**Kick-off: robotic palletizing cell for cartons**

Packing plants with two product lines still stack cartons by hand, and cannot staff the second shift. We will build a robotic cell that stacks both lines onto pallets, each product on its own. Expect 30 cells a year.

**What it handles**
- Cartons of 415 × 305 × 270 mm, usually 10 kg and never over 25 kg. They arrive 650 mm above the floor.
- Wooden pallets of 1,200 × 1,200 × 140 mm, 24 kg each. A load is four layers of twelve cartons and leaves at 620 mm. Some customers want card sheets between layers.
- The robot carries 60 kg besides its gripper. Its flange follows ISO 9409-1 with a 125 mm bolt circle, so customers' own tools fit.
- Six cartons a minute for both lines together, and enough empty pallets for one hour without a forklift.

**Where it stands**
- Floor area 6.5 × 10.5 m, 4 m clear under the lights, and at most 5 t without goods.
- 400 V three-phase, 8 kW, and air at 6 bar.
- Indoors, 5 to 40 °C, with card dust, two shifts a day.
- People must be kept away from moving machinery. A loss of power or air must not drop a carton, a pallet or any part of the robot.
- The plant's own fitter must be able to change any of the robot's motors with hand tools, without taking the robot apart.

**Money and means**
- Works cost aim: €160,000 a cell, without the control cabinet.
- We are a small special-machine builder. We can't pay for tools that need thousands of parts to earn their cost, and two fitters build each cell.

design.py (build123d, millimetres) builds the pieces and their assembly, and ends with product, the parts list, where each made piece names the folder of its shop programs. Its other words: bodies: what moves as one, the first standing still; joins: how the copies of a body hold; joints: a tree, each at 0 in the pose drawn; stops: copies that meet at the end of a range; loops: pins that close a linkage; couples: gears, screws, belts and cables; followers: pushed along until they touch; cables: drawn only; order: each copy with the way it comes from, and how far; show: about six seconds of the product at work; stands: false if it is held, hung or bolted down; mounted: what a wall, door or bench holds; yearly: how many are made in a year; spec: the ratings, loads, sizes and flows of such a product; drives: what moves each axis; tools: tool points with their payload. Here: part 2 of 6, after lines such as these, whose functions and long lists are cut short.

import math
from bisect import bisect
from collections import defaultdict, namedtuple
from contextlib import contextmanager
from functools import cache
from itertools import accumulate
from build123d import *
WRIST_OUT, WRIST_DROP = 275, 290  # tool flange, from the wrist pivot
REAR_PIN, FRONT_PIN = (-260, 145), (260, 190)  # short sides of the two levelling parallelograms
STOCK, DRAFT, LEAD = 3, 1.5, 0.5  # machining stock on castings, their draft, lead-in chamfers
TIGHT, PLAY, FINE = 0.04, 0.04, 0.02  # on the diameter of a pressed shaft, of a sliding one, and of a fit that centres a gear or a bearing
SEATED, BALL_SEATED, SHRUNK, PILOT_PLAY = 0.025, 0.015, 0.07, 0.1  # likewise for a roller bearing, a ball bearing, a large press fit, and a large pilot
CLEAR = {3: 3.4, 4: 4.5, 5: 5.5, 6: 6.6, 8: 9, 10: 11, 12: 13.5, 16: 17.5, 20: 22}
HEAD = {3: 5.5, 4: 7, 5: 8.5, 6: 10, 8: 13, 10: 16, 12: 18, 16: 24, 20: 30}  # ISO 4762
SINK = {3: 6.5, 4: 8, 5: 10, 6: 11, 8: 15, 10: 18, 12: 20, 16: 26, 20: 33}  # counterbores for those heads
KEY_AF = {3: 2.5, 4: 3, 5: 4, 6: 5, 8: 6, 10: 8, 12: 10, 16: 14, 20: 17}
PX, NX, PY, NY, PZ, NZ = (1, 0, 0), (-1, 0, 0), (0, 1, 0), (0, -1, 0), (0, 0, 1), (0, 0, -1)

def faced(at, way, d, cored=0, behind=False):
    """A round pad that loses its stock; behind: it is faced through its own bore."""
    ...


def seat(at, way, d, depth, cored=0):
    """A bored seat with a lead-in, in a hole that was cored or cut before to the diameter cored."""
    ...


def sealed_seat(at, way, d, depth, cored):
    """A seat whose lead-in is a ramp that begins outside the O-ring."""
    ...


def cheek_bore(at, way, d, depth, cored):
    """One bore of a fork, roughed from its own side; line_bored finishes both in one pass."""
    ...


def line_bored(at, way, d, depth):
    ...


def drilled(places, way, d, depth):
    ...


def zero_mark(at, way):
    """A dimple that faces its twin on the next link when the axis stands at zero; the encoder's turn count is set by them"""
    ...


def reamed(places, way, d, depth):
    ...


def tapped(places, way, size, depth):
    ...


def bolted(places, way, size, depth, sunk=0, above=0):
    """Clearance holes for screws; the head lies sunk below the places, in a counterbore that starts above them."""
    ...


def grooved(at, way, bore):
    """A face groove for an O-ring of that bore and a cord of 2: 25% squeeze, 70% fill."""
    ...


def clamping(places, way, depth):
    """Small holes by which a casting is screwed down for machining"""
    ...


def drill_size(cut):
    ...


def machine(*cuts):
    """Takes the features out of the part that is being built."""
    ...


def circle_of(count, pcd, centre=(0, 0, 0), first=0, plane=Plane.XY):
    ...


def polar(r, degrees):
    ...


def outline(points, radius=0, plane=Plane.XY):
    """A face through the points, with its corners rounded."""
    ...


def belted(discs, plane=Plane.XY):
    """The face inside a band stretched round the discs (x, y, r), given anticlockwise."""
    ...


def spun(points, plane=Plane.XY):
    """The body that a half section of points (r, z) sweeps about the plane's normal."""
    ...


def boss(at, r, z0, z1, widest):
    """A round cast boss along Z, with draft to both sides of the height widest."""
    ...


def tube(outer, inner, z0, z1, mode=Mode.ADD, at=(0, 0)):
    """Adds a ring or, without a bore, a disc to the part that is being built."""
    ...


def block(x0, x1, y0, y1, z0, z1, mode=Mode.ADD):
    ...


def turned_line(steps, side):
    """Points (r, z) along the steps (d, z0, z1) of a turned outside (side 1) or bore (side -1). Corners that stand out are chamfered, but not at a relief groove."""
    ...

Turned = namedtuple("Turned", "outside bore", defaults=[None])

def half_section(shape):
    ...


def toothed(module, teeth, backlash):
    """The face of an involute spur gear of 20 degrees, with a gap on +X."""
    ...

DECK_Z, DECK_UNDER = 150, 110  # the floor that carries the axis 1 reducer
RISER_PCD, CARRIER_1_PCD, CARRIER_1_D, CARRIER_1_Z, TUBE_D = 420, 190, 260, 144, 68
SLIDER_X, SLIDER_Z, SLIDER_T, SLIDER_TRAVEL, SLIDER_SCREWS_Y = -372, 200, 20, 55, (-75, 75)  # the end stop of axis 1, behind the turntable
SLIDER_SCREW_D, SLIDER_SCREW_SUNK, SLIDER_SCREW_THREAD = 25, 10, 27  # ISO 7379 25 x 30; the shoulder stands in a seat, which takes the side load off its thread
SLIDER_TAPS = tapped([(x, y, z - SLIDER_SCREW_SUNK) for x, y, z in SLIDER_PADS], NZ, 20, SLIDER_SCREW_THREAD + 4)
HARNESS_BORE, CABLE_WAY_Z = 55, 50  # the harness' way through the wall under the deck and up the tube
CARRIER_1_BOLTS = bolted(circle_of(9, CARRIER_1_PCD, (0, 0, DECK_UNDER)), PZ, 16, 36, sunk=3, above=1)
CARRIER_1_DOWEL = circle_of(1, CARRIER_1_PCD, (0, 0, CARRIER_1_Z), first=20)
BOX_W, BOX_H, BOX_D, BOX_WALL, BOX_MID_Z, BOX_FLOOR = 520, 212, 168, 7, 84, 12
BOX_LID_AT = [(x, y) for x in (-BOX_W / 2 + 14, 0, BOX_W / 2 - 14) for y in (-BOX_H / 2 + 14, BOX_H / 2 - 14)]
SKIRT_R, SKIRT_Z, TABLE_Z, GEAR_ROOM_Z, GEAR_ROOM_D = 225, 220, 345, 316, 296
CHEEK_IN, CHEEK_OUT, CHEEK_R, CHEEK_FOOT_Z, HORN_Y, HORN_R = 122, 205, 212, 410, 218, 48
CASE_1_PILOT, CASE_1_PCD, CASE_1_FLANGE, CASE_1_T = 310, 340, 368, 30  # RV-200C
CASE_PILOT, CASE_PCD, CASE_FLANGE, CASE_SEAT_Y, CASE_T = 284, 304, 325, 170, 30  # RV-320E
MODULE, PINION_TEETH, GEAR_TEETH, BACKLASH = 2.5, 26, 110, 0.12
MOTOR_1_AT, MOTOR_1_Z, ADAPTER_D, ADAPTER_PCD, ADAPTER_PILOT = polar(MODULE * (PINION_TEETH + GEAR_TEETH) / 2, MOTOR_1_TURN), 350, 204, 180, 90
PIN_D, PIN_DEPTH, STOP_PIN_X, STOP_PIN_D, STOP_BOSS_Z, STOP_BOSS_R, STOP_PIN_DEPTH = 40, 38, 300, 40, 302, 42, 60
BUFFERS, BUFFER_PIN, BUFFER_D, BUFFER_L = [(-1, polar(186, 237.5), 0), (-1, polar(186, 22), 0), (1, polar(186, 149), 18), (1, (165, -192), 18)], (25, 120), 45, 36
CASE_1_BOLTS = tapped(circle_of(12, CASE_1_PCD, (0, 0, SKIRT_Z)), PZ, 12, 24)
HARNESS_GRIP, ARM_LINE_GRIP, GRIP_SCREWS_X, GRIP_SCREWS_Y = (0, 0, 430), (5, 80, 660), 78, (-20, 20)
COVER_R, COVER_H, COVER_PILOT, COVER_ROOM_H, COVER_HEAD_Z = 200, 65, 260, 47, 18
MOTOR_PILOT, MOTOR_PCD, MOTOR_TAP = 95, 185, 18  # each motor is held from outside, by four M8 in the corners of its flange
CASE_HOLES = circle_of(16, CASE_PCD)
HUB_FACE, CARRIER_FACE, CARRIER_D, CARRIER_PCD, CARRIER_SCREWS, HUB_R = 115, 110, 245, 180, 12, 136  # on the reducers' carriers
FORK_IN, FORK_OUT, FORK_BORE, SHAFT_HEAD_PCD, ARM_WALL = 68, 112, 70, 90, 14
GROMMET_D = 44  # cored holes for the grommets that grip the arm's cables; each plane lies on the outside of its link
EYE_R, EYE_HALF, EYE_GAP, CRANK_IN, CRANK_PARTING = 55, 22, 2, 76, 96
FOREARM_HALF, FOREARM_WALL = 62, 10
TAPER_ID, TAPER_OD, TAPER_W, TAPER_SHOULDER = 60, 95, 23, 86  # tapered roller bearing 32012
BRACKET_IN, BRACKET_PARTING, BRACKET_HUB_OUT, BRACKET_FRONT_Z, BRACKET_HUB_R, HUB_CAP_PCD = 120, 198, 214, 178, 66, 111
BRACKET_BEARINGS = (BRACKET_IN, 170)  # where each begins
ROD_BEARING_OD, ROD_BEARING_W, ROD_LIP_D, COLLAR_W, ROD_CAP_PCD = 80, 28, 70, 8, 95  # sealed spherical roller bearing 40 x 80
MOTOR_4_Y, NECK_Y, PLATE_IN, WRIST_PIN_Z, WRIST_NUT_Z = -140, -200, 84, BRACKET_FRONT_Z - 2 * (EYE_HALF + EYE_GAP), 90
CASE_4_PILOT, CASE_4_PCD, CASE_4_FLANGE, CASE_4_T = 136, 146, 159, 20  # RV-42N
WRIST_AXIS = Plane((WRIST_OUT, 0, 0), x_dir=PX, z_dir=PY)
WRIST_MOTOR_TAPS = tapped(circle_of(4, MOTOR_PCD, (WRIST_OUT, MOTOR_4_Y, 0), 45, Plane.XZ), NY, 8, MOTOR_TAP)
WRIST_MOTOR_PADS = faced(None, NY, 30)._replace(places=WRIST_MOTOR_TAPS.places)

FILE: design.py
CASE_4_BOLTS = tapped(circle_of(8, CASE_4_PCD, (WRIST_OUT, NECK_Y, 0), 22.5, Plane.XZ), PY, 6, 14)
WRIST_CLAMPING = [clamping([(x, y, s * FORK_OUT) for x, y in ((95, 0), (110, -70), (170, -25), (225, -65))], (0, 0, -s), FORK_OUT - PLATE_IN + 1) for s in (1, -1)]
HORN_CLAMPING = clamping([(258, 105, FORK_OUT)], NZ, FORK_OUT - PLATE_IN + 1)
BOWL_CLAMPING = clamping([(WRIST_OUT + x, -186, z) for x, z in (polar(104, turn) for turn in (0, 24, 156, 204, 336))], PY, 46)
PORT_Y, PORT_Z = -164, 126  # grease inlet and outlet of axis 4, on opposite sides of the bowl
WRIST_PORTS = [tapped([(WRIST_OUT, PORT_Y, s * PORT_Z)], (0, 0, -s), 10, 14) for s in (-1, 1)]
WRIST_CUTS = [*WRIST_PORTS, *(drilled(port.places, port.way, drill_size(port), PORT_Z - CASE_4_PILOT / 2 + 4) for port in WRIST_PORTS), zero_mark((WRIST_OUT, NECK_Y + 7, -87), PZ),
              faced((WRIST_OUT, NECK_Y, 0), PY, 176, CASE_4_PILOT - 8), sealed_seat((WRIST_OUT, NECK_Y, 0), PY, CASE_4_PILOT, 20, CASE_4_PILOT - 4), CASE_4_BOLTS, WRIST_MOTOR_PADS, WRIST_MOTOR_TAPS,
              seat((WRIST_OUT, MOTOR_4_Y - 18, 0), PY, MOTOR_PILOT, 22, MOTOR_PILOT - 6), faced((WRIST_OUT, MOTOR_4_Y, 0), NY, 146, MOTOR_PILOT, behind=True),
              *(faced((0, 0, s * FORK_OUT), (0, 0, -s), 134, FORK_BORE - 6) for s in (-1, 1)), cheek_bore((0, 0, -FORK_OUT), PZ, FORK_BORE, FORK_OUT - FORK_IN + 1, FORK_BORE - 6),
              seat((0, 0, FORK_OUT), NZ, TAPER_OD, FORK_OUT - WRIST_NUT_Z, FORK_BORE - 6), cheek_bore((0, 0, WRIST_NUT_Z), NZ, FORK_BORE, WRIST_NUT_Z - FORK_IN + 1, FORK_BORE - 6),
              line_bored((0, 0, WRIST_NUT_Z), NZ, FORK_BORE, WRIST_NUT_Z + FORK_OUT + 0.5),
              tapped(circle_of(4, SHAFT_HEAD_PCD, (0, 0, -FORK_OUT), 45), PZ, 8, 18), tapped(circle_of(4, HUB_CAP_PCD, (0, 0, FORK_OUT), 45), NZ, 5, 12),
              faced((*FRONT_PIN, WRIST_PIN_Z), NZ, 100, PIN_D - 6), seat((*FRONT_PIN, WRIST_PIN_Z), NZ, PIN_D, WRIST_PIN_Z - PLATE_IN + 1, PIN_D - 6)]
WRIST_PLATE = [(-50, -42), (165, -168), (325, -168), (335, -130), (305, -85)]
WRIST_HORN = [(322, 60), (312, 215), (212, 215), (196, 62), (-20, 66)]


@cache
def wrist_outer():
    with BuildPart() as wrist:
        add(spun([(0, NECK_Y - STOCK), (86, NECK_Y - STOCK), (88, -184), (120, -168), (127, -150), (127, -130), (114, -130), (110, MOTOR_4_Y - 3), (72, MOTOR_4_Y - 3), (70, MOTOR_4_Y + STOCK), (0, MOTOR_4_Y + STOCK)], WRIST_AXIS))
        extrude(outline(WRIST_PLATE + WRIST_HORN, 16, Plane.XY.offset(PLATE_IN)), FORK_OUT - 2 - PLATE_IN, taper=4)
        extrude(outline(WRIST_PLATE + [(200, -10), (-20, 66)], 16, Plane.XY.offset(-PLATE_IN)), FORK_OUT - 2 - PLATE_IN, dir=NZ, taper=4)
        extrude(outline([(50, -98), (166, -165), (184, -146), (60, -78)], 6), PLATE_IN + 4, both=True)  # floor between the side plates
        for side in (-1, 1):
            add(boss((0, 0), 67, *sorted((side * FORK_IN, side * (FORK_OUT + STOCK))), 0))
        add(boss(FRONT_PIN, 51, PLATE_IN, WRIST_PIN_Z + STOCK, 0))
        add(boss((WRIST_OUT, PORT_Y), 14, -PORT_Z, PORT_Z, 0))
        add([spun([(0, -6), (13, -6), (12, STOCK), (0, STOCK)], Plane(at, z_dir=PY)) for at in WRIST_MOTOR_PADS.places])
    return wrist.part


@cache
def wrist_room():
    with BuildPart() as room:
        add(spun([(0, NECK_Y - 35), (CASE_4_PILOT / 2 - 2, NECK_Y - 35), (CASE_4_PILOT / 2 - 2, MOTOR_4_Y - 18), (MOTOR_PILOT / 2 - STOCK, MOTOR_4_Y - 18), (MOTOR_PILOT / 2 - STOCK, MOTOR_4_Y + 20), (0, MOTOR_4_Y + 20)], WRIST_AXIS))
        add(boss((0, 0), FORK_BORE / 2 - STOCK + 1, -145, 145, 0))
        add(boss(FRONT_PIN, PIN_D / 2 - STOCK, 60, 160, 60))
    return room.part


@cache
def make_wrist_housing():
    with BuildPart() as wrist:
        add(wrist_outer())
        add(wrist_room(), mode=Mode.SUBTRACT)
        machine(*WRIST_CUTS, *WRIST_CLAMPING, HORN_CLAMPING, BOWL_CLAMPING)
    return wrist.part


# ================================================================ inside the arm
def turned(shape, *cuts):
    with BuildPart() as part:
        revolve(half_section(shape), Axis.Z)
        machine(*cuts)
    return part.part


def rings(*steps, holes=()):
    """A bought round part from its rings (outside, inside, z0, z1), with plain holes (places, d, z0, z1)."""
    with BuildPart() as part:
        for step in steps:
            tube(*step)
        for places, d, z0, z1 in holes:
            add([Solid.make_cylinder(d / 2, z1 - z0, Plane((*at[:2], z0))) for at in places], mode=Mode.SUBTRACT)
    return part.part


# ---------------------------------------------------------------- pivots
NUT_THREAD, NUT_PITCH, PIN_THREAD, PIN_PITCH, SHAFT_HEAD_T, CAP_T, CAP_SUNK = 55, 2, 35, 1.5, 10, 8, 5
NUT_H, PIN_NUT_H = 14, 11  # self-locking nuts KMK 11 and KMK 7
PIN_NUT_Z, ELBOW_NUT_Z, WRIST_NUT_AT = COLLAR_W + ROD_BEARING_W, BRACKET_BEARINGS[1] + TAPER_W, WRIST_NUT_Z + 2
THRUST_ID, THRUST_OD, THRUST_PLAY = 62, 90, 0.05  # a thrust washer on the pin's collar fills the gap between eye and link, so that a rod rolls less than the 0.5 degrees that its bearings' seals allow
ROD_PIN = Turned([(PIN_D + TIGHT, -PIN_DEPTH, 0), (THRUST_ID - 0.2, 0, COLLAR_W / 2), (50, COLLAR_W / 2, COLLAR_W), (PIN_D, COLLAR_W, PIN_NUT_Z - 3), (32.6, PIN_NUT_Z - 3, PIN_NUT_Z), (PIN_THREAD, PIN_NUT_Z, PIN_NUT_Z + PIN_NUT_H + 1)])
ROD_PIN_CUTS = [tapped([(0, 0, -PIN_DEPTH)], PZ, 12, 26)]  # for the screw that draws the collar against its link
PIN_WASHER_D, PIN_WASHER_T = 54, 10  # it bridges the 40 bore, and yields at about 170 kN, three times its screw's preload
ROD_CAP = Turned([(ROD_BEARING_OD - 0.1, -10, 0), (2 * EYE_R - 1, 0, CAP_T)], [(ROD_LIP_D, -10, 3), (0, 3, CAP_T)])
HUB_CAP = Turned([(TAPER_OD - 0.2, -6, 0), (130, 0, CAP_T)], [(80, -6, 1), (0, 1, CAP_T)])
ROD_CAP_BOLTS, HUB_CAP_BOLTS = (bolted(circle_of(4, pcd, (0, 0, CAP_T), 45), NZ, 5, CAP_T + 1, CAP_SUNK) for pcd in (ROD_CAP_PCD, HUB_CAP_PCD))
SHAFT_BOLTS = bolted(circle_of(4, SHAFT_HEAD_PCD, (0, 0, -FORK_OUT - SHAFT_HEAD_T), 45), PZ, 8, SHAFT_HEAD_T + 1)
# Each nut is torqued against a solid stack of cones, spacers and sleeve. The spacer, ground to suit, sets its pair's preload; shaft and sleeve are pressed into the fork's two cheeks.
FORK_SEAT, CONE_SEAT = FORK_BORE + TIGHT, TAPER_ID + BALL_SEATED
ELBOW_SHAFT, WRIST_SHAFT = (Turned([(110, -FORK_OUT - SHAFT_HEAD_T, -FORK_OUT), (FORK_SEAT, -FORK_OUT, -FOREARM_HALF), (CONE_SEAT, -FOREARM_HALF, nut - 4), (52, nut - 4, nut), (NUT_THREAD, nut, nut + NUT_H + 1)]) for nut in (ELBOW_NUT_Z, WRIST_NUT_AT))
ELBOW_SLEEVE, WRIST_SLEEVE = (Turned([(FORK_SEAT, FOREARM_HALF, end)], [(CONE_SEAT + FINE, FOREARM_HALF, end)]) for end in (BRACKET_IN, WRIST_NUT_AT))
FOREARM_SPACER, BRACKET_SPACER = (Turned([(68, z0 + TAPER_W, z1)], [(TAPER_ID + 0.2, z0 + TAPER_W, z1)]) for z0, z1 in ((-FOREARM_HALF, FOREARM_HALF - TAPER_W), BRACKET_BEARINGS))


def make_rod_pin():
    return turned(ROD_PIN, *ROD_PIN_CUTS)


def make_pin_washer():
    return rings((PIN_WASHER_D, CLEAR[12], 0, PIN_WASHER_T))


def make_thrust_washer():
    return rings((THRUST_OD, THRUST_ID, 0, EYE_GAP - THRUST_PLAY))


def make_rod_cap():
    return turned(ROD_CAP, ROD_CAP_BOLTS)


def make_hub_cap():
    return turned(HUB_CAP, HUB_CAP_BOLTS)


def make_elbow_shaft():
    return turned(ELBOW_SHAFT, SHAFT_BOLTS)


def make_wrist_shaft():
    return turned(WRIST_SHAFT, SHAFT_BOLTS)


def make_elbow_sleeve():
    return turned(ELBOW_SLEEVE)


def make_wrist_sleeve():
    return turned(WRIST_SLEEVE)


def make_forearm_spacer():
    return turned(FOREARM_SPACER)


def make_bracket_spacer():
    return turned(BRACKET_SPACER)


BEARINGS = {"32012": (TAPER_ID, TAPER_OD, TAPER_W), "22208": (PIN_D, ROD_BEARING_OD, ROD_BEARING_W), "6208": (40, 80, 18), "6206": (30, 62, 16)}


def make_bearing_ring(number, outer):
    bore, outside, width = BEARINGS[number]
    race = round(0.56 * bore + 0.44 * outside)
    gap, a, b = 0.03 * outer, width / 4, 3 * width / 4  # the rolling elements are drawn as a rib on the inner ring
    track = [(race / 2 + gap, 0), (race / 2 + gap, a - gap), (race / 2 + 3 + gap, a - gap), (race / 2 + 3 + gap, b + gap), (race / 2 + gap, b + gap), (race / 2 + gap, width)]
    with BuildPart() as ring:
        revolve(outline([*track, *(((outside if outer else bore) / 2, z) for z in (width, 0))], plane=Plane.XZ), Axis.Z)
    return ring.part


def make_lock_nut(thread, outside, height):
    with BuildPart() as nut:
        tube(outside, thread, 0, height)
        with PolarLocations(outside / 2, 4):
            Box(5, 6, 3 * height, mode=Mode.SUBTRACT)
    return nut.part


def make_o_ring(bore, cord):
    with BuildPart() as ring:
        Torus((bore + cord) / 2, cord / 2)
    return ring.part


def ring_groove(pilot, z):
    """The groove in a reducer's pilot for a cord of 3, as a step of rings(): 22% squeeze, 75% fill."""
    return pilot, pilot - 4.7, z - 2, z + 2, Mode.SUBTRACT


def make_seal(bore, outside, width):
    return rings((outside, outside - 5, 0, width), (outside, bore, 0, 2))


# ---------------------------------------------------------------- servo motors; Z runs from the mounting face to the end cap
MOTOR_SQUARE, MOTOR_CORNER, MAIN_MOTOR_L, WRIST_MOTOR_L, SHIELD_T, END_CAP_T, TIE_AT = 155, 24, 335, 205, 24, 15, 53
STATOR_OD, STATOR_ID, ROTOR_SEAT, STACK_Z, EXTRUDED_BORE, BRAKE_PCD, ENCODER_PCD = 130, 90, 44, 40, 126, 98, 68
STACK_END, REAR_SHIELD_AT, SHIELD_LOCK_AT, BRAKE_AT, ENCODER_AT, SOCKET_AT = 128, 113, 103, 93, 55, 36  # each measured back from the end cap's face
TIES = [(x * TIE_AT, y * TIE_AT) for x in (-1, 1) for y in (-1, 1)]
SOCKETS_X, SOCKET_THREADS, LEAD_HOLE = (-24, 24), (16, 12), polar(59.5, -110)  # power and encoder: neither socket fits the other's hole or plug
Key = namedtuple("Key", "w h length shaft")
MAIN_KEY, SMALL_KEY, BRAKE_KEY = Key(10, 8, 50, 35), Key(8, 7, 28, 24), Key(8, 7, 28, 25)  # DIN 6885
KEY_PROUD, KEY_END = 3, 5
SHAFT_END = {MAIN_MOTOR_L: (75, MAIN_KEY), WRIST_MOTOR_L: (45, SMALL_KEY)}
CentreBolt = namedtuple("CentreBolt", "size length engaged tap")
CENTRE_BOLT = {MAIN_MOTOR_L: CentreBolt(12, 45, 22, 28), WRIST_MOTOR_L: CentreBolt(8, 35, 14, 19)}  # in the shaft's end, DIN 332 D; it draws a reducer's input gear against the shoulder
FRONT_SHIELD = Turned([(MOTOR_PILOT - FINE, -4, 0), (206, 0, SHIELD_T), (STATOR_OD - PILOT_PLAY, SHIELD_T, 29)], [(55, -4, 4), (48, 4, 8), (70, 8, 10), (80 - BALL_SEATED, 10, 29)])
FRONT_SHIELD_BOLTS = bolted([(*at, 0) for at in TIES], PZ, 6, SHIELD_T + 1, sunk=10)
MOTOR_RING, MOTOR_BOLTS = grooved((0, 0, 0), PZ, 130), bolted(circle_of(4, MOTOR_PCD, (0, 0, SHIELD_T), 45), NZ, 8, SHIELD_T + 1)
FLANGE_CORNERS = [(x * MOTOR_SQUARE / 2, y * MOTOR_SQUARE / 2) for x, y in ((1, -1), (1, 1), (-1, 1), (-1, -1))]
FRONT_SHIELD_CUTS = [FRONT_SHIELD_BOLTS, MOTOR_RING, MOTOR_BOLTS]
REAR_SHIELD_T, WAVE_H = 20, 2  # the rear bearing slides in its seat, and a wave spring behind it loads both bearings
REAR_SHIELD = Turned([(STATOR_OD + 2 + SHRUNK, 0, REAR_SHIELD_T)], [(62 + FINE, 0, REAR_SHIELD_T - WAVE_H), (54, REAR_SHIELD_T - WAVE_H, REAR_SHIELD_T)])
REAR_SHIELD_CUTS = [tapped(circle_of(3, BRAKE_PCD, (0, 0, REAR_SHIELD_T), 90), NZ, 5, 12), drilled([(*LEAD_HOLE, REAR_SHIELD_T)], NZ, 9, REAR_SHIELD_T + 1)]
END_CAP_BOLTS = bolted([(*at, END_CAP_T) for at in TIES], NZ, 6, END_CAP_T + 1, sunk=6.5)
END_CAP_EDGE = 5
FLUTES = drilled(circle_of(4, MOTOR_PCD, (0, 0, END_CAP_T), 45), NZ, SINK[8], END_CAP_T + 0.3)  # along the corners of cap and housing, for the flange's screws and their key


def motor_corners():
    far, near = MOTOR_SQUARE / 2, MOTOR_SQUARE / 2 - MOTOR_CORNER
    return [(far, -near), (far, near), (near, far), (-near, far), (-far, near), (-far, -near), (-near, -far), (near, -far)]


def housing_bore(length):
    return [(STATOR_OD, SHIELD_T, 30), (STATOR_OD - 2, 30, STACK_Z), (STATOR_OD, STACK_Z, length - REAR_SHIELD_AT), (STATOR_OD + 2, length - REAR_SHIELD_AT, length - BRAKE_AT), (STATOR_OD + 4, length - BRAKE_AT, length - END_CAP_T)]


def housing_cuts(length):
    return [tapped([(*at, SHIELD_T) for at in TIES], PZ, 6, 14), tapped([(*at, length - END_CAP_T) for at in TIES], NZ, 6, 14),
            *(tapped([(x, -MOTOR_SQUARE / 2, length - SOCKET_AT)], PY, size, 24) for x, size in zip(SOCKETS_X, SOCKET_THREADS)), tapped([(0, -MOTOR_SQUARE / 2, length - SHIELD_LOCK_AT)], PY, 6, 14)]


def motor_shaft(length):
    out, key = SHAFT_END[length]
    return Turned([(key.shaft - FINE, -out, -5), (40 + BALL_SEATED, -5, 28), (50, 28, STACK_Z), (ROTOR_SEAT - 0.1, STACK_Z, length - 124), (38, length - 124, length - REAR_SHIELD_AT),
                   (30 + BALL_SEATED, length - REAR_SHIELD_AT, length - 95), (BRAKE_KEY.shaft - PLAY, length - 95, length - 56), (12 + BALL_SEATED, length - 56, length - 30)])


def shaft_tap(length):
    return tapped([(0, 0, -SHAFT_END[length][0])], PZ, CENTRE_BOLT[length].size, CENTRE_BOLT[length].tap)


def centre_bolt_seat(length):
    """The height of the face that bears the centre bolt's head."""
    return CENTRE_BOLT[length].engaged - CENTRE_BOLT[length].length - SHAFT_END[length][0]


def shaft_keys(length):
    """Each key of a motor shaft, and the height of its middle."""
    out, key = SHAFT_END[length]
    return [(key, -out + KEY_END + key.length / 2), (BRAKE_KEY, length - 76)]


def key_place(key, z):
    return Plane((key.shaft / 2 + KEY_PROUD - key.h, 0, z), x_dir=PZ, z_dir=PX).location


def keyway(key, z0, z1):
    block(0, key.shaft / 2 + KEY_PROUD + 0.3, -key.w / 2, key.w / 2, z0, z1, Mode.SUBTRACT)


def make_key(key):
    with BuildPart() as part:
        with BuildSketch():
            SlotOverall(key.length, key.w)
        extrude(amount=key.h)
    return part.part


def make_front_shield():
    with BuildPart() as shield:
        revolve(half_section(FRONT_SHIELD), Axis.Z)
        extrude(outline(FLANGE_CORNERS), 40, both=True, mode=Mode.INTERSECT)
        machine(*FRONT_SHIELD_CUTS)
    return shield.part


def finished_housing(length):
    with BuildPart() as housing:
        extrude(outline(motor_corners(), plane=Plane.XY.offset(SHIELD_T)), length - SHIELD_T - END_CAP_T)
        add(spun([(0, SHIELD_T), *turned_line(housing_bore(length), -1), (0, length - END_CAP_T)]), mode=Mode.SUBTRACT)
        for at in FLUTES.places:
            tube(FLUTES.d, 0, 0, length, Mode.SUBTRACT, at[:2])
        machine(*housing_cuts(length))
    return housing.part


def make_main_motor_housing():
    return finished_housing(MAIN_MOTOR_L)


def make_wrist_motor_housing():
    return finished_housing(WRIST_MOTOR_L)


def finished_shaft(length):
    with BuildPart() as shaft:
        revolve(half_section(motor_shaft(length)), Axis.Z)
        for key, z in shaft_keys(length):
            extrude(Plane(key_place(key, z)) * Face(Wire(make_key(key).faces().sort_by(Axis.Z)[0].edges())), key.h, dir=PX, mode=Mode.SUBTRACT)
        machine(shaft_tap(length))
    return shaft.part


def make_main_motor_shaft():
    return finished_shaft(MAIN_MOTOR_L)


def make_wrist_motor_shaft():
    return finished_shaft(WRIST_MOTOR_L)


def make_rear_shield():
    return turned(REAR_SHIELD, *REAR_SHIELD_CUTS)


def make_motor_end_cap():
    with BuildPart() as cap:
        extrude(outline(motor_corners()), END_CAP_T)
        chamfer(cap.faces().sort_by(Axis.Z)[-1].edges(), END_CAP_EDGE)
        machine(END_CAP_BOLTS, FLUTES)
    return cap.part


def make_stator(length):
    return rings((STATOR_OD - 0.1, STATOR_ID, STACK_Z, length - STACK_END), (112, STATOR_ID + 3, STACK_Z - 9, length - STACK_END + 9))


def make_rotor(length):
    return rings((STATOR_ID - 1.6, ROTOR_SEAT, STACK_Z, length - STACK_END))


BRAKE_H, BRAKE_D, WRIST_BRAKE_D, BRAKE_FLANGE_T = BRAKE_AT - ENCODER_AT, 110, 88, 5.9
BRAKE_SCREWS, ENCODER_SCREWS = circle_of(3, BRAKE_PCD, first=90), circle_of(2, ENCODER_PCD, (0, 0, 3))


def make_brake_body(d):
    return rings((BRAKE_D, 50.1, 0, BRAKE_FLANGE_T), (d, d - 25, BRAKE_FLANGE_T, 10.1), (d, 50.1, 10.1, BRAKE_H), holes=[(BRAKE_SCREWS, 5.5, 0, BRAKE_H), (ENCODER_SCREWS, 3, BRAKE_H - 8, BRAKE_H)])


def make_brake_disc(d):
    with BuildPart() as disc:
        tube(50, BRAKE_KEY.shaft, -2, BRAKE_H - 2)
        tube(d - 26, 49, 6, 10)
        keyway(BRAKE_KEY, -2, BRAKE_H)
    return disc.part


def make_wave_spring():
    """Its waves are drawn as straight folds, 0.3 higher than their room"""
    folds = [(14.25 * k, (WAVE_H - 0.2) * (k % 2)) for k in range(-3, 4)]
    with BuildPart() as spring:
        extrude(outline(folds + [(x, z + 0.5) for x, z in folds[::-1]], plane=Plane.XZ), 32, both=True)
        tube(61, 52, -1, WAVE_H + 1, Mode.INTERSECT)
    return spring.part


def make_encoder_body():
    return rings((78, 20.1, 0, 3), (58, 20.1, 3, 28), holes=[(ENCODER_SCREWS, 3.4, 0, 3)])


def make_encoder_hub():
    return rings((20, 12, 2, 26))


def make_motor_socket():
    return rings((SOCKET_THREADS[0], 8, -10, 0), (25, 8, 0, 8), (22, 8, 8, 12), (27, 8, 12, 30))


def make_encoder_socket():
    return rings((SOCKET_THREADS[1], 6, -10, 0), (19, 6, 0, 8), (16, 6, 8, 12), (20, 6, 12, 30))


# ---------------------------------------------------------------- axis 1 gearing, in the base's frame
CASE_1_TOP, INPUT_1_D, GEAR_Z, GEAR_W, GEAR_BORE, GEAR_PCD, ADAPTER_T = SKIRT_Z + CASE_1_T, 95, 285, 25, 90, 112, 20
GEAR_WEB = GEAR_Z + 18
GEAR_BOLTS = bolted(circle_of(6, GEAR_PCD, (0, 0, GEAR_WEB)), NZ, 6, GEAR_W)
CENTRE_GEAR = Turned([(MODULE * (GEAR_TEETH + 2), GEAR_Z, GEAR_Z + GEAR_W)], [(GEAR_BORE, GEAR_Z, GEAR_WEB), (230, GEAR_WEB, GEAR_Z + GEAR_W)])
PINION_Z, PINION_W = GEAR_Z - 1 - MOTOR_1_Z - ADAPTER_T, GEAR_W + 2  # in the motor's frame
PINION = Turned([(MODULE * (PINION_TEETH + 2), PINION_Z, PINION_Z + PINION_W), (56, PINION_Z + PINION_W, -12)], [(MAIN_KEY.shaft, PINION_Z, -12)])
PINION_SET_SCREW = tapped([(28, 0, -32)], NX, 6, 11)
MOTOR_ADAPTER = Turned([(ADAPTER_PILOT - PILOT_PLAY, -5, 0), (ADAPTER_D, 0, ADAPTER_T)], [(76, -5, ADAPTER_T - 5), (MOTOR_PILOT, ADAPTER_T - 5, ADAPTER_T)])
ADAPTER_MOTOR_TAPS, ADAPTER_BOLTS = tapped(circle_of(4, MOTOR_PCD, (0, 0, ADAPTER_T), 45), NZ, 8, ADAPTER_T + 3), bolted(circle_of(4, ADAPTER_PCD, (0, 0, ADAPTER_T)), NZ, 8, ADAPTER_T + 1, sunk=8)
ADAPTER_RING, CARRIER_1_RING, CASE_1_RING_Z, HARNESS_R = grooved((0, 0, 0), PZ, 145), grooved((0, 0, CARRIER_1_Z), PZ, 130), SKIRT_Z + 14, 18
HARNESS = {18: 10, 54: 6.5, 90: 11, 126: 6.5, 162: 11, 198: 6.5, 234: 11, 270: 6.5, 306: 9, 342: 6}  # the ring of cables in the tube: direction and diameter
CABLE_TUBE = Turned([(76, DECK_UNDER - 7, DECK_UNDER - 1), (TUBE_D + SHRUNK, DECK_UNDER - 1, CARRIER_1_Z), (65, CARRIER_1_Z, TABLE_Z - 2)], [(HARNESS_BORE, DECK_UNDER - 7, TABLE_Z - 2)])
# The stop pin has no neck. The drive's peak torque, 16 kN at 92 under the boss, gives it 240 MPa. In a crash at full speed it is the fuse: it bends at 50 kN, takes 1.5 kJ in 6 degrees of the axis, and is then changed.
STOP_PIN = Turned([(STOP_PIN_D + TIGHT, SLIDER_Z + 1, STOP_BOSS_Z + STOP_PIN_DEPTH)])
STOP_BUFFER_D, STOP_BUFFER_L, GRIP_SHEET = 60, 30, 5


def make_carrier_1():
    groove = (CARRIER_1_RING.d + CARRIER_1_RING.more, CARRIER_1_RING.d - CARRIER_1_RING.more, CARRIER_1_Z, CARRIER_1_Z + CARRIER_1_RING.depth, Mode.SUBTRACT)
    return rings((CARRIER_1_D - PILOT_PLAY, 72, CARRIER_1_Z, 156), (250, 72, 156, 200), (250, INPUT_1_D + 0.1, 200, CASE_1_TOP), groove,
                 holes=[(CARRIER_1_BOLTS.places, 16, CARRIER_1_Z, CARRIER_1_Z + 30), (CARRIER_1_DOWEL, 12, CARRIER_1_Z, CARRIER_1_Z + 16)])


def make_case_1():
    return rings((CASE_1_PILOT - PILOT_PLAY, 250.1, 157, CASE_1_TOP), (CASE_1_FLANGE, 300, SKIRT_Z - CASE_1_T, SKIRT_Z), (280, 250.1, CASE_1_TOP, CASE_1_TOP + 8), (280, INPUT_1_D + 0.06, CASE_1_TOP + 0.1, CASE_1_TOP + 8),
                 ring_groove(CASE_1_PILOT, CASE_1_RING_Z), holes=[(CASE_1_BOLTS.places, 13.5, 0, SKIRT_Z)])

def make_input_1():
    return rings((INPUT_1_D, 72, 200.1, GEAR_Z), (130, 72, GEAR_Z - 16, GEAR_Z), (GEAR_BORE - PILOT_PLAY, 72, GEAR_Z, GEAR_Z + 10), holes=[(GEAR_BOLTS.places, 6, GEAR_Z - 16, GEAR_Z)])


def make_centre_gear():
    with BuildPart() as gear:
        revolve(half_section(CENTRE_GEAR), Axis.Z)
        extrude(toothed(MODULE, GEAR_TEETH, BACKLASH).moved(Pos(0, 0, GEAR_Z)), GEAR_W, dir=PZ, mode=Mode.INTERSECT)
        machine(GEAR_BOLTS)
    return gear.part


def make_pinion():
    with BuildPart() as pinion:
        revolve(half_section(PINION), Axis.Z)
        extrude(toothed(MODULE, PINION_TEETH, BACKLASH).moved(Pos(0, 0, PINION_Z)), -PINION_Z, dir=PZ, mode=Mode.INTERSECT)
        keyway(MAIN_KEY, PINION_Z, 0)
        machine(PINION_SET_SCREW)
    return pinion.part


def make_motor_adapter():
    return turned(MOTOR_ADAPTER, ADAPTER_MOTOR_TAPS, ADAPTER_BOLTS, ADAPTER_RING)


def make_cable_tube():
    return turned(CABLE_TUBE)


def make_harness_grommet():
    """Slit to each hole; one grips the cables in the base's cable way, and one on the turntable."""
    return rings((HARNESS_BORE + 12, 0, -4, 0), (HARNESS_BORE + 0.6, 0, 0, 16), holes=[([polar(HARNESS_R, turn)], d, -4, 16) for turn, d in HARNESS.items()])


def make_tube_bush():
    """It keeps the cables off a rim of the tube."""
    return rings((HARNESS_BORE + 10, HARNESS_BORE - 5, 0, 3), (HARNESS_BORE + TIGHT, HARNESS_BORE - 5, -14, 0))


ARM_LINES = [(polar(11, 45 + 90 * k), d) for k, d in enumerate((9, 6.5, 10, 6))]  # place in a grommet and diameter: power and encoder of axis 4, the gripper's hose and cable


def make_arm_grommet():
    """Slit to each hole."""
    return rings((GROMMET_D + 10, 0, 0, 3), (GROMMET_D + 1, 0, -17, 0), holes=[([at], d, -17, 3) for at, d in ARM_LINES])


CLAMP_HOLES = ((10, 18), (6, 28))  # diameter and height of the gripper's hose and cable in a clamp


def make_hose_clamp():
    with BuildPart() as clamp:
        block(-12, 12, -11, 11, 0, 34)
        tube(6, 0, 0, 11, Mode.SUBTRACT)
        add([Solid.make_cylinder(d / 2, 24, Plane((-12, 0, z), z_dir=PX)) for d, z in CLAMP_HOLES], mode=Mode.SUBTRACT)
    return clamp.part


def make_stop_pin():
    return turned(STOP_PIN)


def make_stop_buffer():
    return rings((STOP_BUFFER_D, STOP_PIN_D - 0.5, 0, STOP_BUFFER_L))


def make_stop_slider():
    """The stop pin's buffer pushes it aside by its tongue, so that axis 1 makes a whole turn and is stopped 2 degrees past each end."""
    end, side, tongue = SLIDER_SCREWS_Y[1] + SLIDER_TRAVEL + 40, 34, -SLIDER_X - STOP_PIN_X + 32
    with BuildPart() as slider:
        with BuildSketch():
            add(outline([(-end, -side), (end, -side), (end, side), (15, side), (15, tongue), (-15, tongue), (-15, side), (-end, side)], 6))
            with Locations(*[(y, 0) for y in SLIDER_SCREWS_Y]):
                SlotOverall(2 * SLIDER_TRAVEL + SLIDER_SCREW_D, SLIDER_SCREW_D + 0.4, mode=Mode.SUBTRACT)
        extrude(amount=SLIDER_T)
    return slider.part


def make_shoulder_screw():
    head = SLIDER_T + 0.25
    with BuildPart() as screw:
        add(rings((SLIDER_TAPS.d, 0, -SLIDER_SCREW_SUNK - SLIDER_SCREW_THREAD, -SLIDER_SCREW_SUNK), (SLIDER_SCREW_D - PLAY, 0, -SLIDER_SCREW_SUNK, head), (36, 0, head, head + 16)))
        with BuildSketch(Plane.XY.offset(head + 16)):
            RegularPolygon(6, 6, major_radius=False)
        extrude(amount=-10, mode=Mode.SUBTRACT)
    return screw.part


def make_buffer():
    return rings((BUFFER_D, BUFFER_PIN[0] - 0.5, 0, BUFFER_L))


# ---------------------------------------------------------------- reducers of axes 2 and 3; Z runs outward from the arm's middle plane
COVER_Y = CASE_SEAT_Y + CASE_T
CASE_RING_Y = COVER_Y + 12
MOTOR_Y, CARRIER_END, CARRIER_HEAD_Y = COVER_Y + COVER_H, CARRIER_FACE + 125, CARRIER_FACE + 100
CARRIER_BOLTS, CARRIER_DOWEL = circle_of(CARRIER_SCREWS, CARRIER_PCD, (0, 0, CARRIER_HEAD_Y)), circle_of(1, CARRIER_PCD, (0, 0, CARRIER_FACE), -180 / CARRIER_SCREWS)


def make_main_carrier():
    return rings((CARRIER_D - PILOT_PLAY, 0, CARRIER_FACE, CHEEK_IN), (230, 0, CHEEK_IN, CARRIER_END),
                 holes=[(CARRIER_BOLTS, 17.5, 0, CARRIER_END), (CARRIER_BOLTS, 26, CARRIER_HEAD_Y, CARRIER_END), (CARRIER_DOWEL, 12, 0, CARRIER_FACE + 16), ([(0, 0)], 60.1, 150, CARRIER_END)])


def make_main_case():
    return rings((CASE_PILOT - PILOT_PLAY, 230.1, CHEEK_IN + 1, CASE_SEAT_Y), (CASE_FLANGE, 230.1, CASE_SEAT_Y, COVER_Y), (COVER_PILOT - PLAY, 230.1, COVER_Y, COVER_Y + 25),
                 ring_groove(COVER_PILOT, CASE_RING_Y), holes=[(CASE_HOLES, 13.5, 0, COVER_Y)])


def input_gear(length, outside, z0, face):
    """It is keyed to the shaft of the motor whose flange lies at face, and drawn against that shaft's shoulder by a centre bolt."""
    (out, key), size, shoulder = SHAFT_END[length], CENTRE_BOLT[length].size, face - 5
    with BuildPart() as gear:
        tube(outside, CLEAR[size], z0, shoulder)
        tube(SINK[size], 0, z0, face + centre_bolt_seat(length), Mode.SUBTRACT)
        tube(key.shaft, 0, face - out - 1, shoulder, Mode.SUBTRACT)
        keyway(key, face - out - 1, shoulder)
    return gear.part


def make_main_input():
    return input_gear(MAIN_MOTOR_L, 60, 152, MOTOR_Y)


# ---------------------------------------------------------------- axis 4; Z runs up from the tool face
NECK_Z, MOTOR_4_Z, CARRIER_4_D, CARRIER_4_Z, CARRIER_4_PCD = WRIST_DROP + NECK_Y, WRIST_DROP + MOTOR_4_Y, 118, 40, 102
TOOL_PCD, TOOL_PILOT, TOOL_DOWEL = 125, 80, 10  # ISO 9409-1-125-6-M10
TOOL_FLANGE = Turned([(160, 0, 10), (166, 10, 62)], [(TOOL_PILOT, 0, 8), (60, 8, CARRIER_4_Z), (CARRIER_4_D, CARRIER_4_Z, 45), (135, 45, 62)])
FLANGE_BOLTS, TOOL_TAPS = bolted(circle_of(6, CARRIER_4_PCD, first=15), PZ, 10, CARRIER_4_Z + 1, sunk=14), tapped(circle_of(6, TOOL_PCD, first=30), PZ, 10, 18)
CARRIER_4_DOWEL = reamed(circle_of(1, CARRIER_4_PCD, (0, 0, CARRIER_4_Z), 45), NZ, TOOL_DOWEL, 11)
TOOL_FLANGE_CUTS = [FLANGE_BOLTS, TOOL_TAPS, reamed(circle_of(1, TOOL_PCD), PZ, TOOL_DOWEL, 12), CARRIER_4_DOWEL, zero_mark((0, 83, 54), NY)]
CASE_4_SCREWS, CASE_4_RING_Z = circle_of(8, CASE_4_PCD, (0, 0, NECK_Z - CASE_4_T), 22.5), NECK_Z + 9


def make_carrier_4():
    return rings((CARRIER_4_D - PILOT_PLAY, 0, CARRIER_4_Z, NECK_Z + 18), holes=[(FLANGE_BOLTS.places, 10, 0, CARRIER_4_Z + 18), (CARRIER_4_DOWEL.places, TOOL_DOWEL, 0, CARRIER_4_Z + 11), ([(0, 0)], 44.1, 70, NECK_Z + 18)])


def make_case_4():
    return rings((132, CARRIER_4_D, 50, NECK_Z), (CASE_4_FLANGE, 130, NECK_Z - CASE_4_T, NECK_Z), (CASE_4_PILOT - PLAY, CARRIER_4_D, NECK_Z, NECK_Z + 18),
                 ring_groove(CASE_4_PILOT, CASE_4_RING_Z), holes=[(CASE_4_SCREWS, 6.6, 0, NECK_Z)])


def make_input_4():
    return input_gear(WRIST_MOTOR_L, 44, 72, MOTOR_4_Z)


def make_tool_flange():
    return turned(TOOL_FLANGE, *TOOL_FLANGE_CUTS)


# ---------------------------------------------------------------- connector plate and board; Z points out of the box
BOX_PLATE_T, BOARD_W, BOARD_H, BOARD_T, BOARD_X, STANDOFF_H = 5, 150, 90, 1.6, 120, 12
BOARD_HOLES = [(x * (BOARD_W / 2 - 6), y * (BOARD_H / 2 - 6)) for x in (-1, 1) for y in (-1, 1)]
BOARD_Y, HAN_X, HAN_SCREWS, AIR_INLET, BUTTONS, BUTTON_D = 22, (-170, -85), [(x, y) for x in (-16, 16) for y in (-51.5, 51.5)], (-15, -40), [(60 + 40 * k, -58) for k in range(4)], 12
CELL_PEGS = [(-62, -25.2), (-50, 21.2)]  # of a Keystone 2460 holder for one AA cell
ENCODER_PLUGS, SIGNAL_PLUG, BRAKE_PLUG, BUTTON_PLUG = [(-48 + 27 * k, 36) for k in range(4)], (52, -14), (52, 12), (-20, -36)  # on the board
PLATE_CUTS = [tapped([(x + u, v, BOX_PLATE_T) for x in HAN_X for u, v in HAN_SCREWS], NZ, 4, 7), tapped([(BOARD_X + u, BOARD_Y + v, BOX_PLATE_T) for u, v in BOARD_HOLES], NZ, 3, 7)]
EARTH_STUD = (-220, -50)


def make_connector_plate():
    with BuildPart() as plate:
        with BuildSketch():
            RectangleRounded(BOX_W, BOX_H, 10)
            cut_out([*BOX_LID_AT, EARTH_STUD], CLEAR[6])
            cut_out([AIR_INLET, *BUTTONS], BUTTON_D + 0.5)
            with Locations(*[(x, 0) for x in HAN_X]):
                RectangleRounded(35, 86, 3, mode=Mode.SUBTRACT)  # cut-out for a Han 16 B housing
        extrude(amount=BOX_PLATE_T)
        machine(*PLATE_CUTS)
    return plate.part


def make_measurement_board():
    with BuildPart() as board:
        with BuildSketch():
            Rectangle(BOARD_W, BOARD_H)
            with Locations(*BOARD_HOLES):
                Circle(1.6, mode=Mode.SUBTRACT)
            cut_out(CELL_PEGS, 2.6)
        extrude(amount=BOARD_T)
    return board.part


def make_harness_socket():
    with BuildPart() as socket:
        block(-22, 22, -58, 58, 0, 4)
        block(-20, 20, -44, 44, 4, 28)
        block(-16, 16, -40, 40, -18, 0)
        block(-17, 17, -41, 41, 12, 28, Mode.SUBTRACT)
        machine(drilled([(*at, 4) for at in HAN_SCREWS], NZ, CLEAR[4], 5))
    return socket.part


def make_air_inlet():
    return rings((12, 7, -13, 0), (19, 7, 0, 22))


def make_brake_button():
    return rings((BUTTON_D, 0, -22, 0), (20, 0, 0, 2), (20, 16, 2, 9), (9, 0, 2, 5))


def make_standoff():
    return rings((3, 0, -5, 0), (5.5, 0, 0, STANDOFF_H), holes=[([(0, 0)], 3, STANDOFF_H - 7, STANDOFF_H)])


# ---------------------------------------------------------------- standard fasteners
def make_screw(size, length):
    with BuildPart() as screw:
        revolve(outline([(0, -length), (0.4 * size, -length), (size / 2, 0.1 * size - length), (size / 2, 0), (HEAD[size] / 2, 0), (HEAD[size] / 2, 0.9 * size), (HEAD[size] / 2 - 0.1 * size, size), (0, size)], plane=Plane.XZ), Axis.Z)
        with BuildSketch(Plane.XY.offset(size)):
            RegularPolygon(KEY_AF[size] / 2, 6, major_radius=False)
        extrude(amount=-0.55 * size, mode=Mode.SUBTRACT)
    return screw.part


def make_set_screw(size, length):
    with BuildPart() as screw:
        tube(size, 0, -length, 0)
        with BuildSketch():
            RegularPolygon(size / 4, 6, major_radius=False)
        extrude(amount=-size / 2, mode=Mode.SUBTRACT)
    return screw.part


def make_nut(size, height, insert=0):
    """A hexagon nut; insert: the height of its nylon collar."""
    with BuildPart() as nut:
        with BuildSketch():
            RegularPolygon(HEAD[size] / 2, 6, major_radius=False)
        extrude(amount=height)
        tube(0.94 * HEAD[size], 0, 0, height + insert)
        tube(size, 0, 0, height + insert, Mode.SUBTRACT)
    return nut.part


def make_dowel(size, length):
    with BuildPart() as dowel:
        tube(size, 0, 0, length)
        chamfer(dowel.edges().filter_by(GeomType.CIRCLE), size / 10)
    return dowel.part


DIAMOND_LAND, DIAMOND_ANGLE = 2.5, 60  # as DIN 6321 C


def make_diamond_dowel(size, length):
    """It clocks a piece that a pilot centres. The lower half is pressed in; the upper bears on two lands along Y and is relieved along X, toward the pilot's axis"""
    waist = DIAMOND_LAND / 2 + size / 2 * math.tan(math.radians(DIAMOND_ANGLE / 2))
    flank = [(DIAMOND_LAND / 2, -size / 2), (waist, 0), (DIAMOND_LAND / 2, size / 2)]
    with BuildPart() as dowel:
        revolve(half_section(Turned([(size + FINE, 0, length / 2), (size - PLAY, length / 2, length)])), Axis.Z)
        with BuildSketch(Plane.XY.offset(length / 2)):
            Circle(size)
            add(outline(flank + [(-x, -y) for x, y in flank]), mode=Mode.SUBTRACT)
        extrude(amount=length / 2, mode=Mode.SUBTRACT)
    return dowel.part


# ================================================================ stock sections and folded sheet
Bar = namedtuple("Bar", "section length cuts mitre", defaults=[(), 0])
Fold = namedtuple("Fold", "path t length holes cuts", defaults=[(), ()])  # path: the sheet's middle line, from corner to corner


def box_tube(w, h, wall):
    return {"type": "box", "w": w, "h": h, "wall": wall, "r": 2 * wall}


def flat_bar(w, h):
    return {"type": "rect", "w": w, "h": h}


def round_bar(d, wall=0):
    return {"type": "tube", "d": d, "wall": wall} if wall else {"type": "round", "d": d}


def sawn(bar):
    """A length of stock along Z from 0, mitred at both ends toward +X."""
    size, over = bar.section, bar.section.get("w", 0) / 2 * math.tan(math.radians(bar.mitre))
    with BuildPart() as part:
        with BuildSketch(Plane.XY.offset(-over)):
            if size["type"] == "box":
                RectangleRounded(size["w"], size["h"], size["r"])
                RectangleRounded(size["w"] - 2 * size["wall"], size["h"] - 2 * size["wall"], size["r"] - size["wall"], mode=Mode.SUBTRACT)
            elif size["type"] == "rect":
                Rectangle(size["w"], size["h"])
            elif size["type"] == "polygon":
                add(outline(size["outline"]))
                add([outline(hole) for hole in size["holes"]], mode=Mode.SUBTRACT)
            else:
                Circle(size["d"] / 2)
                if "wall" in size:
                    Circle(size["d"] / 2 - size["wall"], mode=Mode.SUBTRACT)
        extrude(amount=bar.length + 2 * over)
        if bar.mitre:
            extrude(outline([(-size["w"], -2 * over), (size["w"], 2 * over), (size["w"], bar.length - 2 * over), (-size["w"], bar.length + 2 * over)], plane=Plane.XZ), size["h"], both=True, mode=Mode.INTERSECT)
        machine(*bar.cuts)
    return part.part


def bend_radius(t):
    return t if t < 6 else 1.5 * t


def folded(fold):
    """A sheet along Z from 0, bent at each corner of its path; the holes are cut in the flat."""
    path = [Vector(*p) for p in fold.path]
    ways = [(b - a).normalized() for a, b in zip(path, path[1:])]
    lefts = [Vector(-w.Y, w.X) for w in (ways[0], *ways, ways[-1])]
    sides = [[p + (a + b) * (side * fold.t / 2 / (1 + a.dot(b))) for p, a, b in zip(path, lefts, lefts[1:])] for side in (1, -1)]
    face = outline([tuple(p) for p in sides[0] + sides[1][::-1]])
    for k, (a, b) in enumerate(zip(ways, ways[1:]), 1):
        inner, outer = (sides[0][k], sides[1][k]) if a.cross(b).Z > 0 else (sides[1][k], sides[0][k])
        for corner, r in ((inner, bend_radius(fold.t)), (outer, bend_radius(fold.t) + fold.t)):
            face = face.fillet_2d(r, [face.vertices().sort_by_distance(corner)[0]])
    with BuildPart() as part:
        extrude(face, fold.length, dir=PZ)
        for holes in fold.holes:
            for start in (Vector(at) - Vector(holes.way) * 0.1 for at in holes.places):
                if holes.kind == "notch":
                    extrude(notch_face(holes, Plane(start, x_dir=-ways[0], z_dir=holes.way), (start - path[0]).dot(ways[0]) + 1), fold.t + 0.2, dir=holes.way, mode=Mode.SUBTRACT)
                else:
                    add(Solid.make_cylinder(drill_size(holes) / 2, fold.t + 0.2, Plane(start, z_dir=holes.way)), mode=Mode.SUBTRACT)
        machine(*fold.cuts)
    return part.part


def notch_face(notches, plane, reach):
    """A notch that runs along the plane's X to an edge within reach."""
    r, half = notches.d / 2, notches.more / 2
    return belted([(0, -half, r), (reach, -half, r), (reach, half, r), (0, half, r)] if half else [(0, 0, r), (reach, 0, r)], plane)


def cut_out(places, d):
    """Round holes in the sketch that is being drawn."""
    with Locations(*[at[:2] for at in places]):
        Circle(d / 2, mode=Mode.SUBTRACT)


def plate(w, h, t, radius, holes=(), d=0, cuts=()):
    """A rectangular plate about Z, from 0 to t, with round holes."""
    with BuildPart() as part:
        with BuildSketch():
            RectangleRounded(w, h, radius)
            if holes:
                cut_out(holes, d)
        extrude(amount=t)
        machine(*cuts)
    return part.part


# ---------------------------------------------------------------- the turntable's two cable brackets, in side view
def cable_bracket(grip, bore, width):
    """A foot on the table, an upright, and a shelf with the hole for a grommet."""
    (x, _, z), table, t, upright = grip, TABLE_Z + 2, GRIP_SHEET, 50
    holes = [drilled([(x, z + t, width / 2)], NY, bore, t), drilled([(GRIP_SCREWS_X, table + t, width / 2 + v) for v in GRIP_SCREWS_Y], NY, CLEAR[6], t)]
    return Fold([(GRIP_SCREWS_X + 14, table + t / 2), (upright, table + t / 2), (upright, z + t / 2), (x - bore / 2 - 12, z + t / 2)], t, width, holes)


HARNESS_BRACKET, ARM_LINE_BRACKET = cable_bracket(HARNESS_GRIP, HARNESS_BORE, 80), cable_bracket(ARM_LINE_GRIP, GROMMET_D, 70)


def make_harness_bracket():
    return folded(HARNESS_BRACKET)


def make_arm_line_bracket():
    return folded(ARM_LINE_BRACKET)


# ================================================================ the gripper; its origin is the middle of the tool face
ADAPTER_W, ADAPTER_L, GRIP_T, BRIDGE_H, DECK_W, DECK_L = 270, 420, 12, 138, 760, 760
DECK_TOP = -GRIP_T - BRIDGE_H
DECK_BOTTOM = DECK_TOP - GRIP_T
BRIDGE_Y, BRIDGE_TOP_X, BRIDGE_FOOT_X, FLANK_X = ADAPTER_L / 2 - GRIP_T / 2, (-115, 0, 115), (-185, 0, 185), (-180, -60, 60, 180)
SWING_X, SWING_Z, SWING_D, SWING_Y, ARM_L, ARM_SLOPE = 490, -165, 20, (420, 525), 590, 22
GUIDE_Y, GUIDE_Z, GUIDE_D, GUIDE_X, JAW_X, JAW_STROKE, JAW_BOTTOM, BACKSTOP_X = 300, -205, 20, (-330, 344), 320, 310, -660, -315
SLATS_Y, BACKSTOP_Y, FINGERS_Y, RAILS_Z = [95 * (k - 2.5) for k in range(6)], 215, (-150, 150), (-420, -490)
CARTON_DROP = 785  # from the tool face to the bottom of a carried carton: only the two fingers and the jaw reach below its top, and so below its neighbours'
CYLINDER_X, CYLINDER_SQUARE, CYLINDER_SCREWS = (-410, -20), 64, [(x, y) for x in (-360, -50) for y in (-22, 22)]
ACTUATOR_PCD, GUARD_X, GUARD_W, GUARD_H, REGULATOR_AT = 62, -285, 155, 350, (-200, -275)
GUARD_SCREWS, VALVE_SCREWS = [(GUARD_X + x, -195) for x in (-55, 55)], [(0, 20), (0, -140)]
TOOL_SPIGOT = Turned([(70, -GRIP_T, 0), (TOOL_PILOT - PLAY, 0, 7.9)], [(56, -GRIP_T, 7.9)])
COIL_R, COIL_RISE, TOOL_CLAMP_R = 115, 74, 175  # the hose and cable that wind round axis 4
ADAPTER_CUTS = [reamed([(TOOL_PCD / 2, 0, GRIP_T)], NZ, TOOL_DOWEL, GRIP_T + 1), drilled([(0, -TOOL_CLAMP_R, GRIP_T)], NZ, CLEAR[6], GRIP_T + 1)]
DECK_TAPS = tapped([(x, DECK_L / 2, GRIP_T / 2) for x in FLANK_X], NY, 6, 16), tapped([(x, -DECK_L / 2, GRIP_T / 2) for x in FLANK_X], PY, 6, 16)
DECK_REGULATOR_TAP = tapped([(*REGULATOR_AT, GRIP_T)], NZ, 12, GRIP_T + 4)
DECK_HANGERS = [(x, s * GUIDE_Y + y) for x in GUIDE_X for s in (-1, 1) for y in (-20, 20)]
BRIDGE_CUTS = [tapped([(x, BRIDGE_H, GRIP_T / 2) for x in BRIDGE_TOP_X], NY, 6, 16), tapped([(x, 0, GRIP_T / 2) for x in BRIDGE_FOOT_X], PY, 6, 16)]
FLANK_CUTS = [reamed([(s * SWING_X, SWING_Z, GRIP_T) for s in (-1, 1)], NZ, 24, GRIP_T + 1), tapped([(*at, GRIP_T) for at in GUARD_SCREWS], NZ, 6, GRIP_T + 2)]
HANGER_H = DECK_BOTTOM - GUIDE_Z + 22
SHAFT_HANGER = Bar(flat_bar(20, 60), HANGER_H, [reamed([(10, 0, 22)], NX, GUIDE_D, 21), tapped([(0, y, HANGER_H) for y in (-20, 20)], NZ, 6, 16), tapped([(0, 0, 0)], PZ, 6, 14)])
GUIDE_SHAFT = Bar(round_bar(GUIDE_D - PLAY), GUIDE_X[1] - GUIDE_X[0] + 20)
JAW_BEAM_L, JAW_BEAM_T, JAW_BEAM_H, SLAT_W, SLAT_T = 700, 30, 70, 55, 15
SLAT_TOP, SLAT_SCREWS, BUSH_SEAT, BUSH_TAIL, BUSH_END = GUIDE_Z + 25, [(v, down) for v in (-15, 15) for down in (12, 58)], 30, 170, JAW_BEAM_T + 14
JAW_BEAM = Bar(flat_bar(JAW_BEAM_T, JAW_BEAM_H), JAW_BEAM_L, [*(seat((JAW_BEAM_T / 2, 10, JAW_BEAM_L / 2 + s * GUIDE_Y), NX, BUSH_SEAT, JAW_BEAM_T + 0.5, 25) for s in (-1, 1)), drilled([(JAW_BEAM_T / 2, 10, JAW_BEAM_L / 2)], NX, CLEAR[12], JAW_BEAM_T + 1),
                                                            tapped([(JAW_BEAM_T / 2, JAW_BEAM_H / 2 - down, JAW_BEAM_L / 2 + y + v) for y in SLATS_Y for v, down in SLAT_SCREWS], NX, 6, 18)])
SLAT_L = SLAT_TOP - JAW_BOTTOM
JAW_SLAT = Bar(flat_bar(SLAT_T, SLAT_W), SLAT_L, [drilled([(SLAT_T / 2, v, SLAT_L - down) for v, down in SLAT_SCREWS], NX, CLEAR[6], SLAT_T + 1), tapped([(SLAT_T / 2, 0, 22)], NX, 6, SLAT_T + 2)])
LIP_L = 560
JAW_LIP = Fold([(1.5, 45), (1.5, 1.5), (32, 1.5)], 3, LIP_L, [drilled([(3, 25, LIP_L / 2 + y) for y in SLATS_Y], NX, CLEAR[6], 3)])
POST_L, POST_D, POST_SCREWS_X, BACKSTOP_BAR, BACKSTOP_L, FINGER_T, PAD = 340, 45, (-12, 12), 20, 640, 6, (2, 50, 130)
BACKSTOP_POST = Bar(flat_bar(POST_D, 30), POST_L, [tapped([(x, 0, POST_L) for x in POST_SCREWS_X], NZ, 8, 16), tapped([(POST_D / 2, 0, POST_L + z - DECK_BOTTOM) for z in RAILS_Z], NX, 8, 20)])
BACKSTOP_RAIL = Bar(flat_bar(BACKSTOP_BAR, BACKSTOP_BAR), BACKSTOP_L, [drilled([(BACKSTOP_BAR / 2, 0, BACKSTOP_L / 2 + s * BACKSTOP_Y) for s in (-1, 1)], NX, CLEAR[8], BACKSTOP_BAR + 1),
                                                                       tapped([(BACKSTOP_BAR / 2, 0, BACKSTOP_L / 2 + y) for y in FINGERS_Y], NX, 8, BACKSTOP_BAR + 3)])
# A finger is a blade, bevelled on its back, that stands with its pad in the 10 gap between two rows of cartons
FINGER = Bar(flat_bar(FINGER_T, PAD[1]), DECK_BOTTOM - JAW_BOTTOM - 8, [drilled([(-FINGER_T / 2, 0, z - JAW_BOTTOM) for z in RAILS_Z], PX, CLEAR[8], FINGER_T + 1)], 60)
RAIL_FACE_X = BACKSTOP_X + POST_D / 2 + BACKSTOP_BAR
FINGER_FACE_X, PAD_Z = RAIL_FACE_X + FINGER_T, JAW_BOTTOM + 5
BACKSTOP_SCREWS = [(BACKSTOP_X + x, s * BACKSTOP_Y) for s in (-1, 1) for x in POST_SCREWS_X]
GUIDE_BUSH = Turned([(BUSH_SEAT - 2, -BUSH_TAIL, 0), (BUSH_SEAT + TIGHT, 0, JAW_BEAM_T), (35, JAW_BEAM_T, BUSH_END)])  # long enough for the jaw to slide with a carton's push far below it
LINER_D, LINER_L = 23, 20  # a dry-running polymer bush in each end of it, which card dust doesn't harm
GUIDE_BUSH_BORE = reamed([(0, 0, BUSH_END)], NZ, LINER_D, BUSH_END + BUSH_TAIL + 1)
SWING_BUSH = Turned([(24 + TIGHT, 0, GRIP_T), (32, GRIP_T, GRIP_T + 12)], [(SWING_D, 0, GRIP_T + 12)])
SWING_SHAFT, LONG_SWING_SHAFT = (Bar(round_bar(SWING_D - PLAY), 2 * (y + 15)) for y in SWING_Y)
ARM_HUB = Bar(flat_bar(30, 40), 80, [reamed([(15, 0, 22)], NX, SWING_D, 31), drilled([(0, 0, 80)], NZ, 20.1, 30), tapped([(0, 0, 0)], PZ, 8, 15), tapped([(0, 20, 47)], NY, 5, 7), drilled([(0, 20, 47)], NY, 3, 20)])
ARM_TUBE = Bar(round_bar(20, 3), ARM_L - 30, [tapped([(0, 0, ARM_L - 30)], NZ, 16, 20)])
# The cups lift only slip sheets. An empty pallet hangs on four hooks, which swing in between its stringers and under its two end boards. They bear 85 outside their shafts, so the pallet's
# weight keeps them shut without air, and they carry it close under the jaw, 185 over a full load at the arm's highest
HOOK_TILT, HOOK_OPEN, HOOK_T, HOOK_REACH, HOOKED_DECK_Z = 15, 10, 8, 50, -702  # how far past plumb the arms then stand, how much further they open, and the underside of the boards
COLLAR_AT, COLLAR_SIDE, COLLAR_SCREWS = 470, 35, (10, 30)  # along the arm, from its shaft; from the tube to the hook
HOOK_COLLAR = Bar(flat_bar(50, 30), 40, [drilled([(COLLAR_SIDE - 25, 0, 40)], NZ, 20.1, 41), tapped([(-25, 0, z) for z in COLLAR_SCREWS], PX, 6, 14)])
HOOK_HOLES = drilled([(*polar(COLLAR_AT + z, HOOK_TILT - 90), HOOK_T) for z in COLLAR_SCREWS], NZ, CLEAR[6], HOOK_T + 1)


def make_adapter_plate():
    with BuildPart() as part:
        with BuildSketch():
            RectangleRounded(ADAPTER_W, ADAPTER_L, 6)
            Circle(35.1, mode=Mode.SUBTRACT)
            cut_out(TOOL_TAPS.places, CLEAR[10])
        extrude(amount=GRIP_T)
        machine(*ADAPTER_CUTS, ADAPTER_HOLES)
    return part.part


ADAPTER_HOLES = drilled([(x, s * BRIDGE_Y, GRIP_T) for x in BRIDGE_TOP_X for s in (-1, 1)], NZ, CLEAR[6], GRIP_T + 1)


def make_tool_spigot():
    return turned(TOOL_SPIGOT)
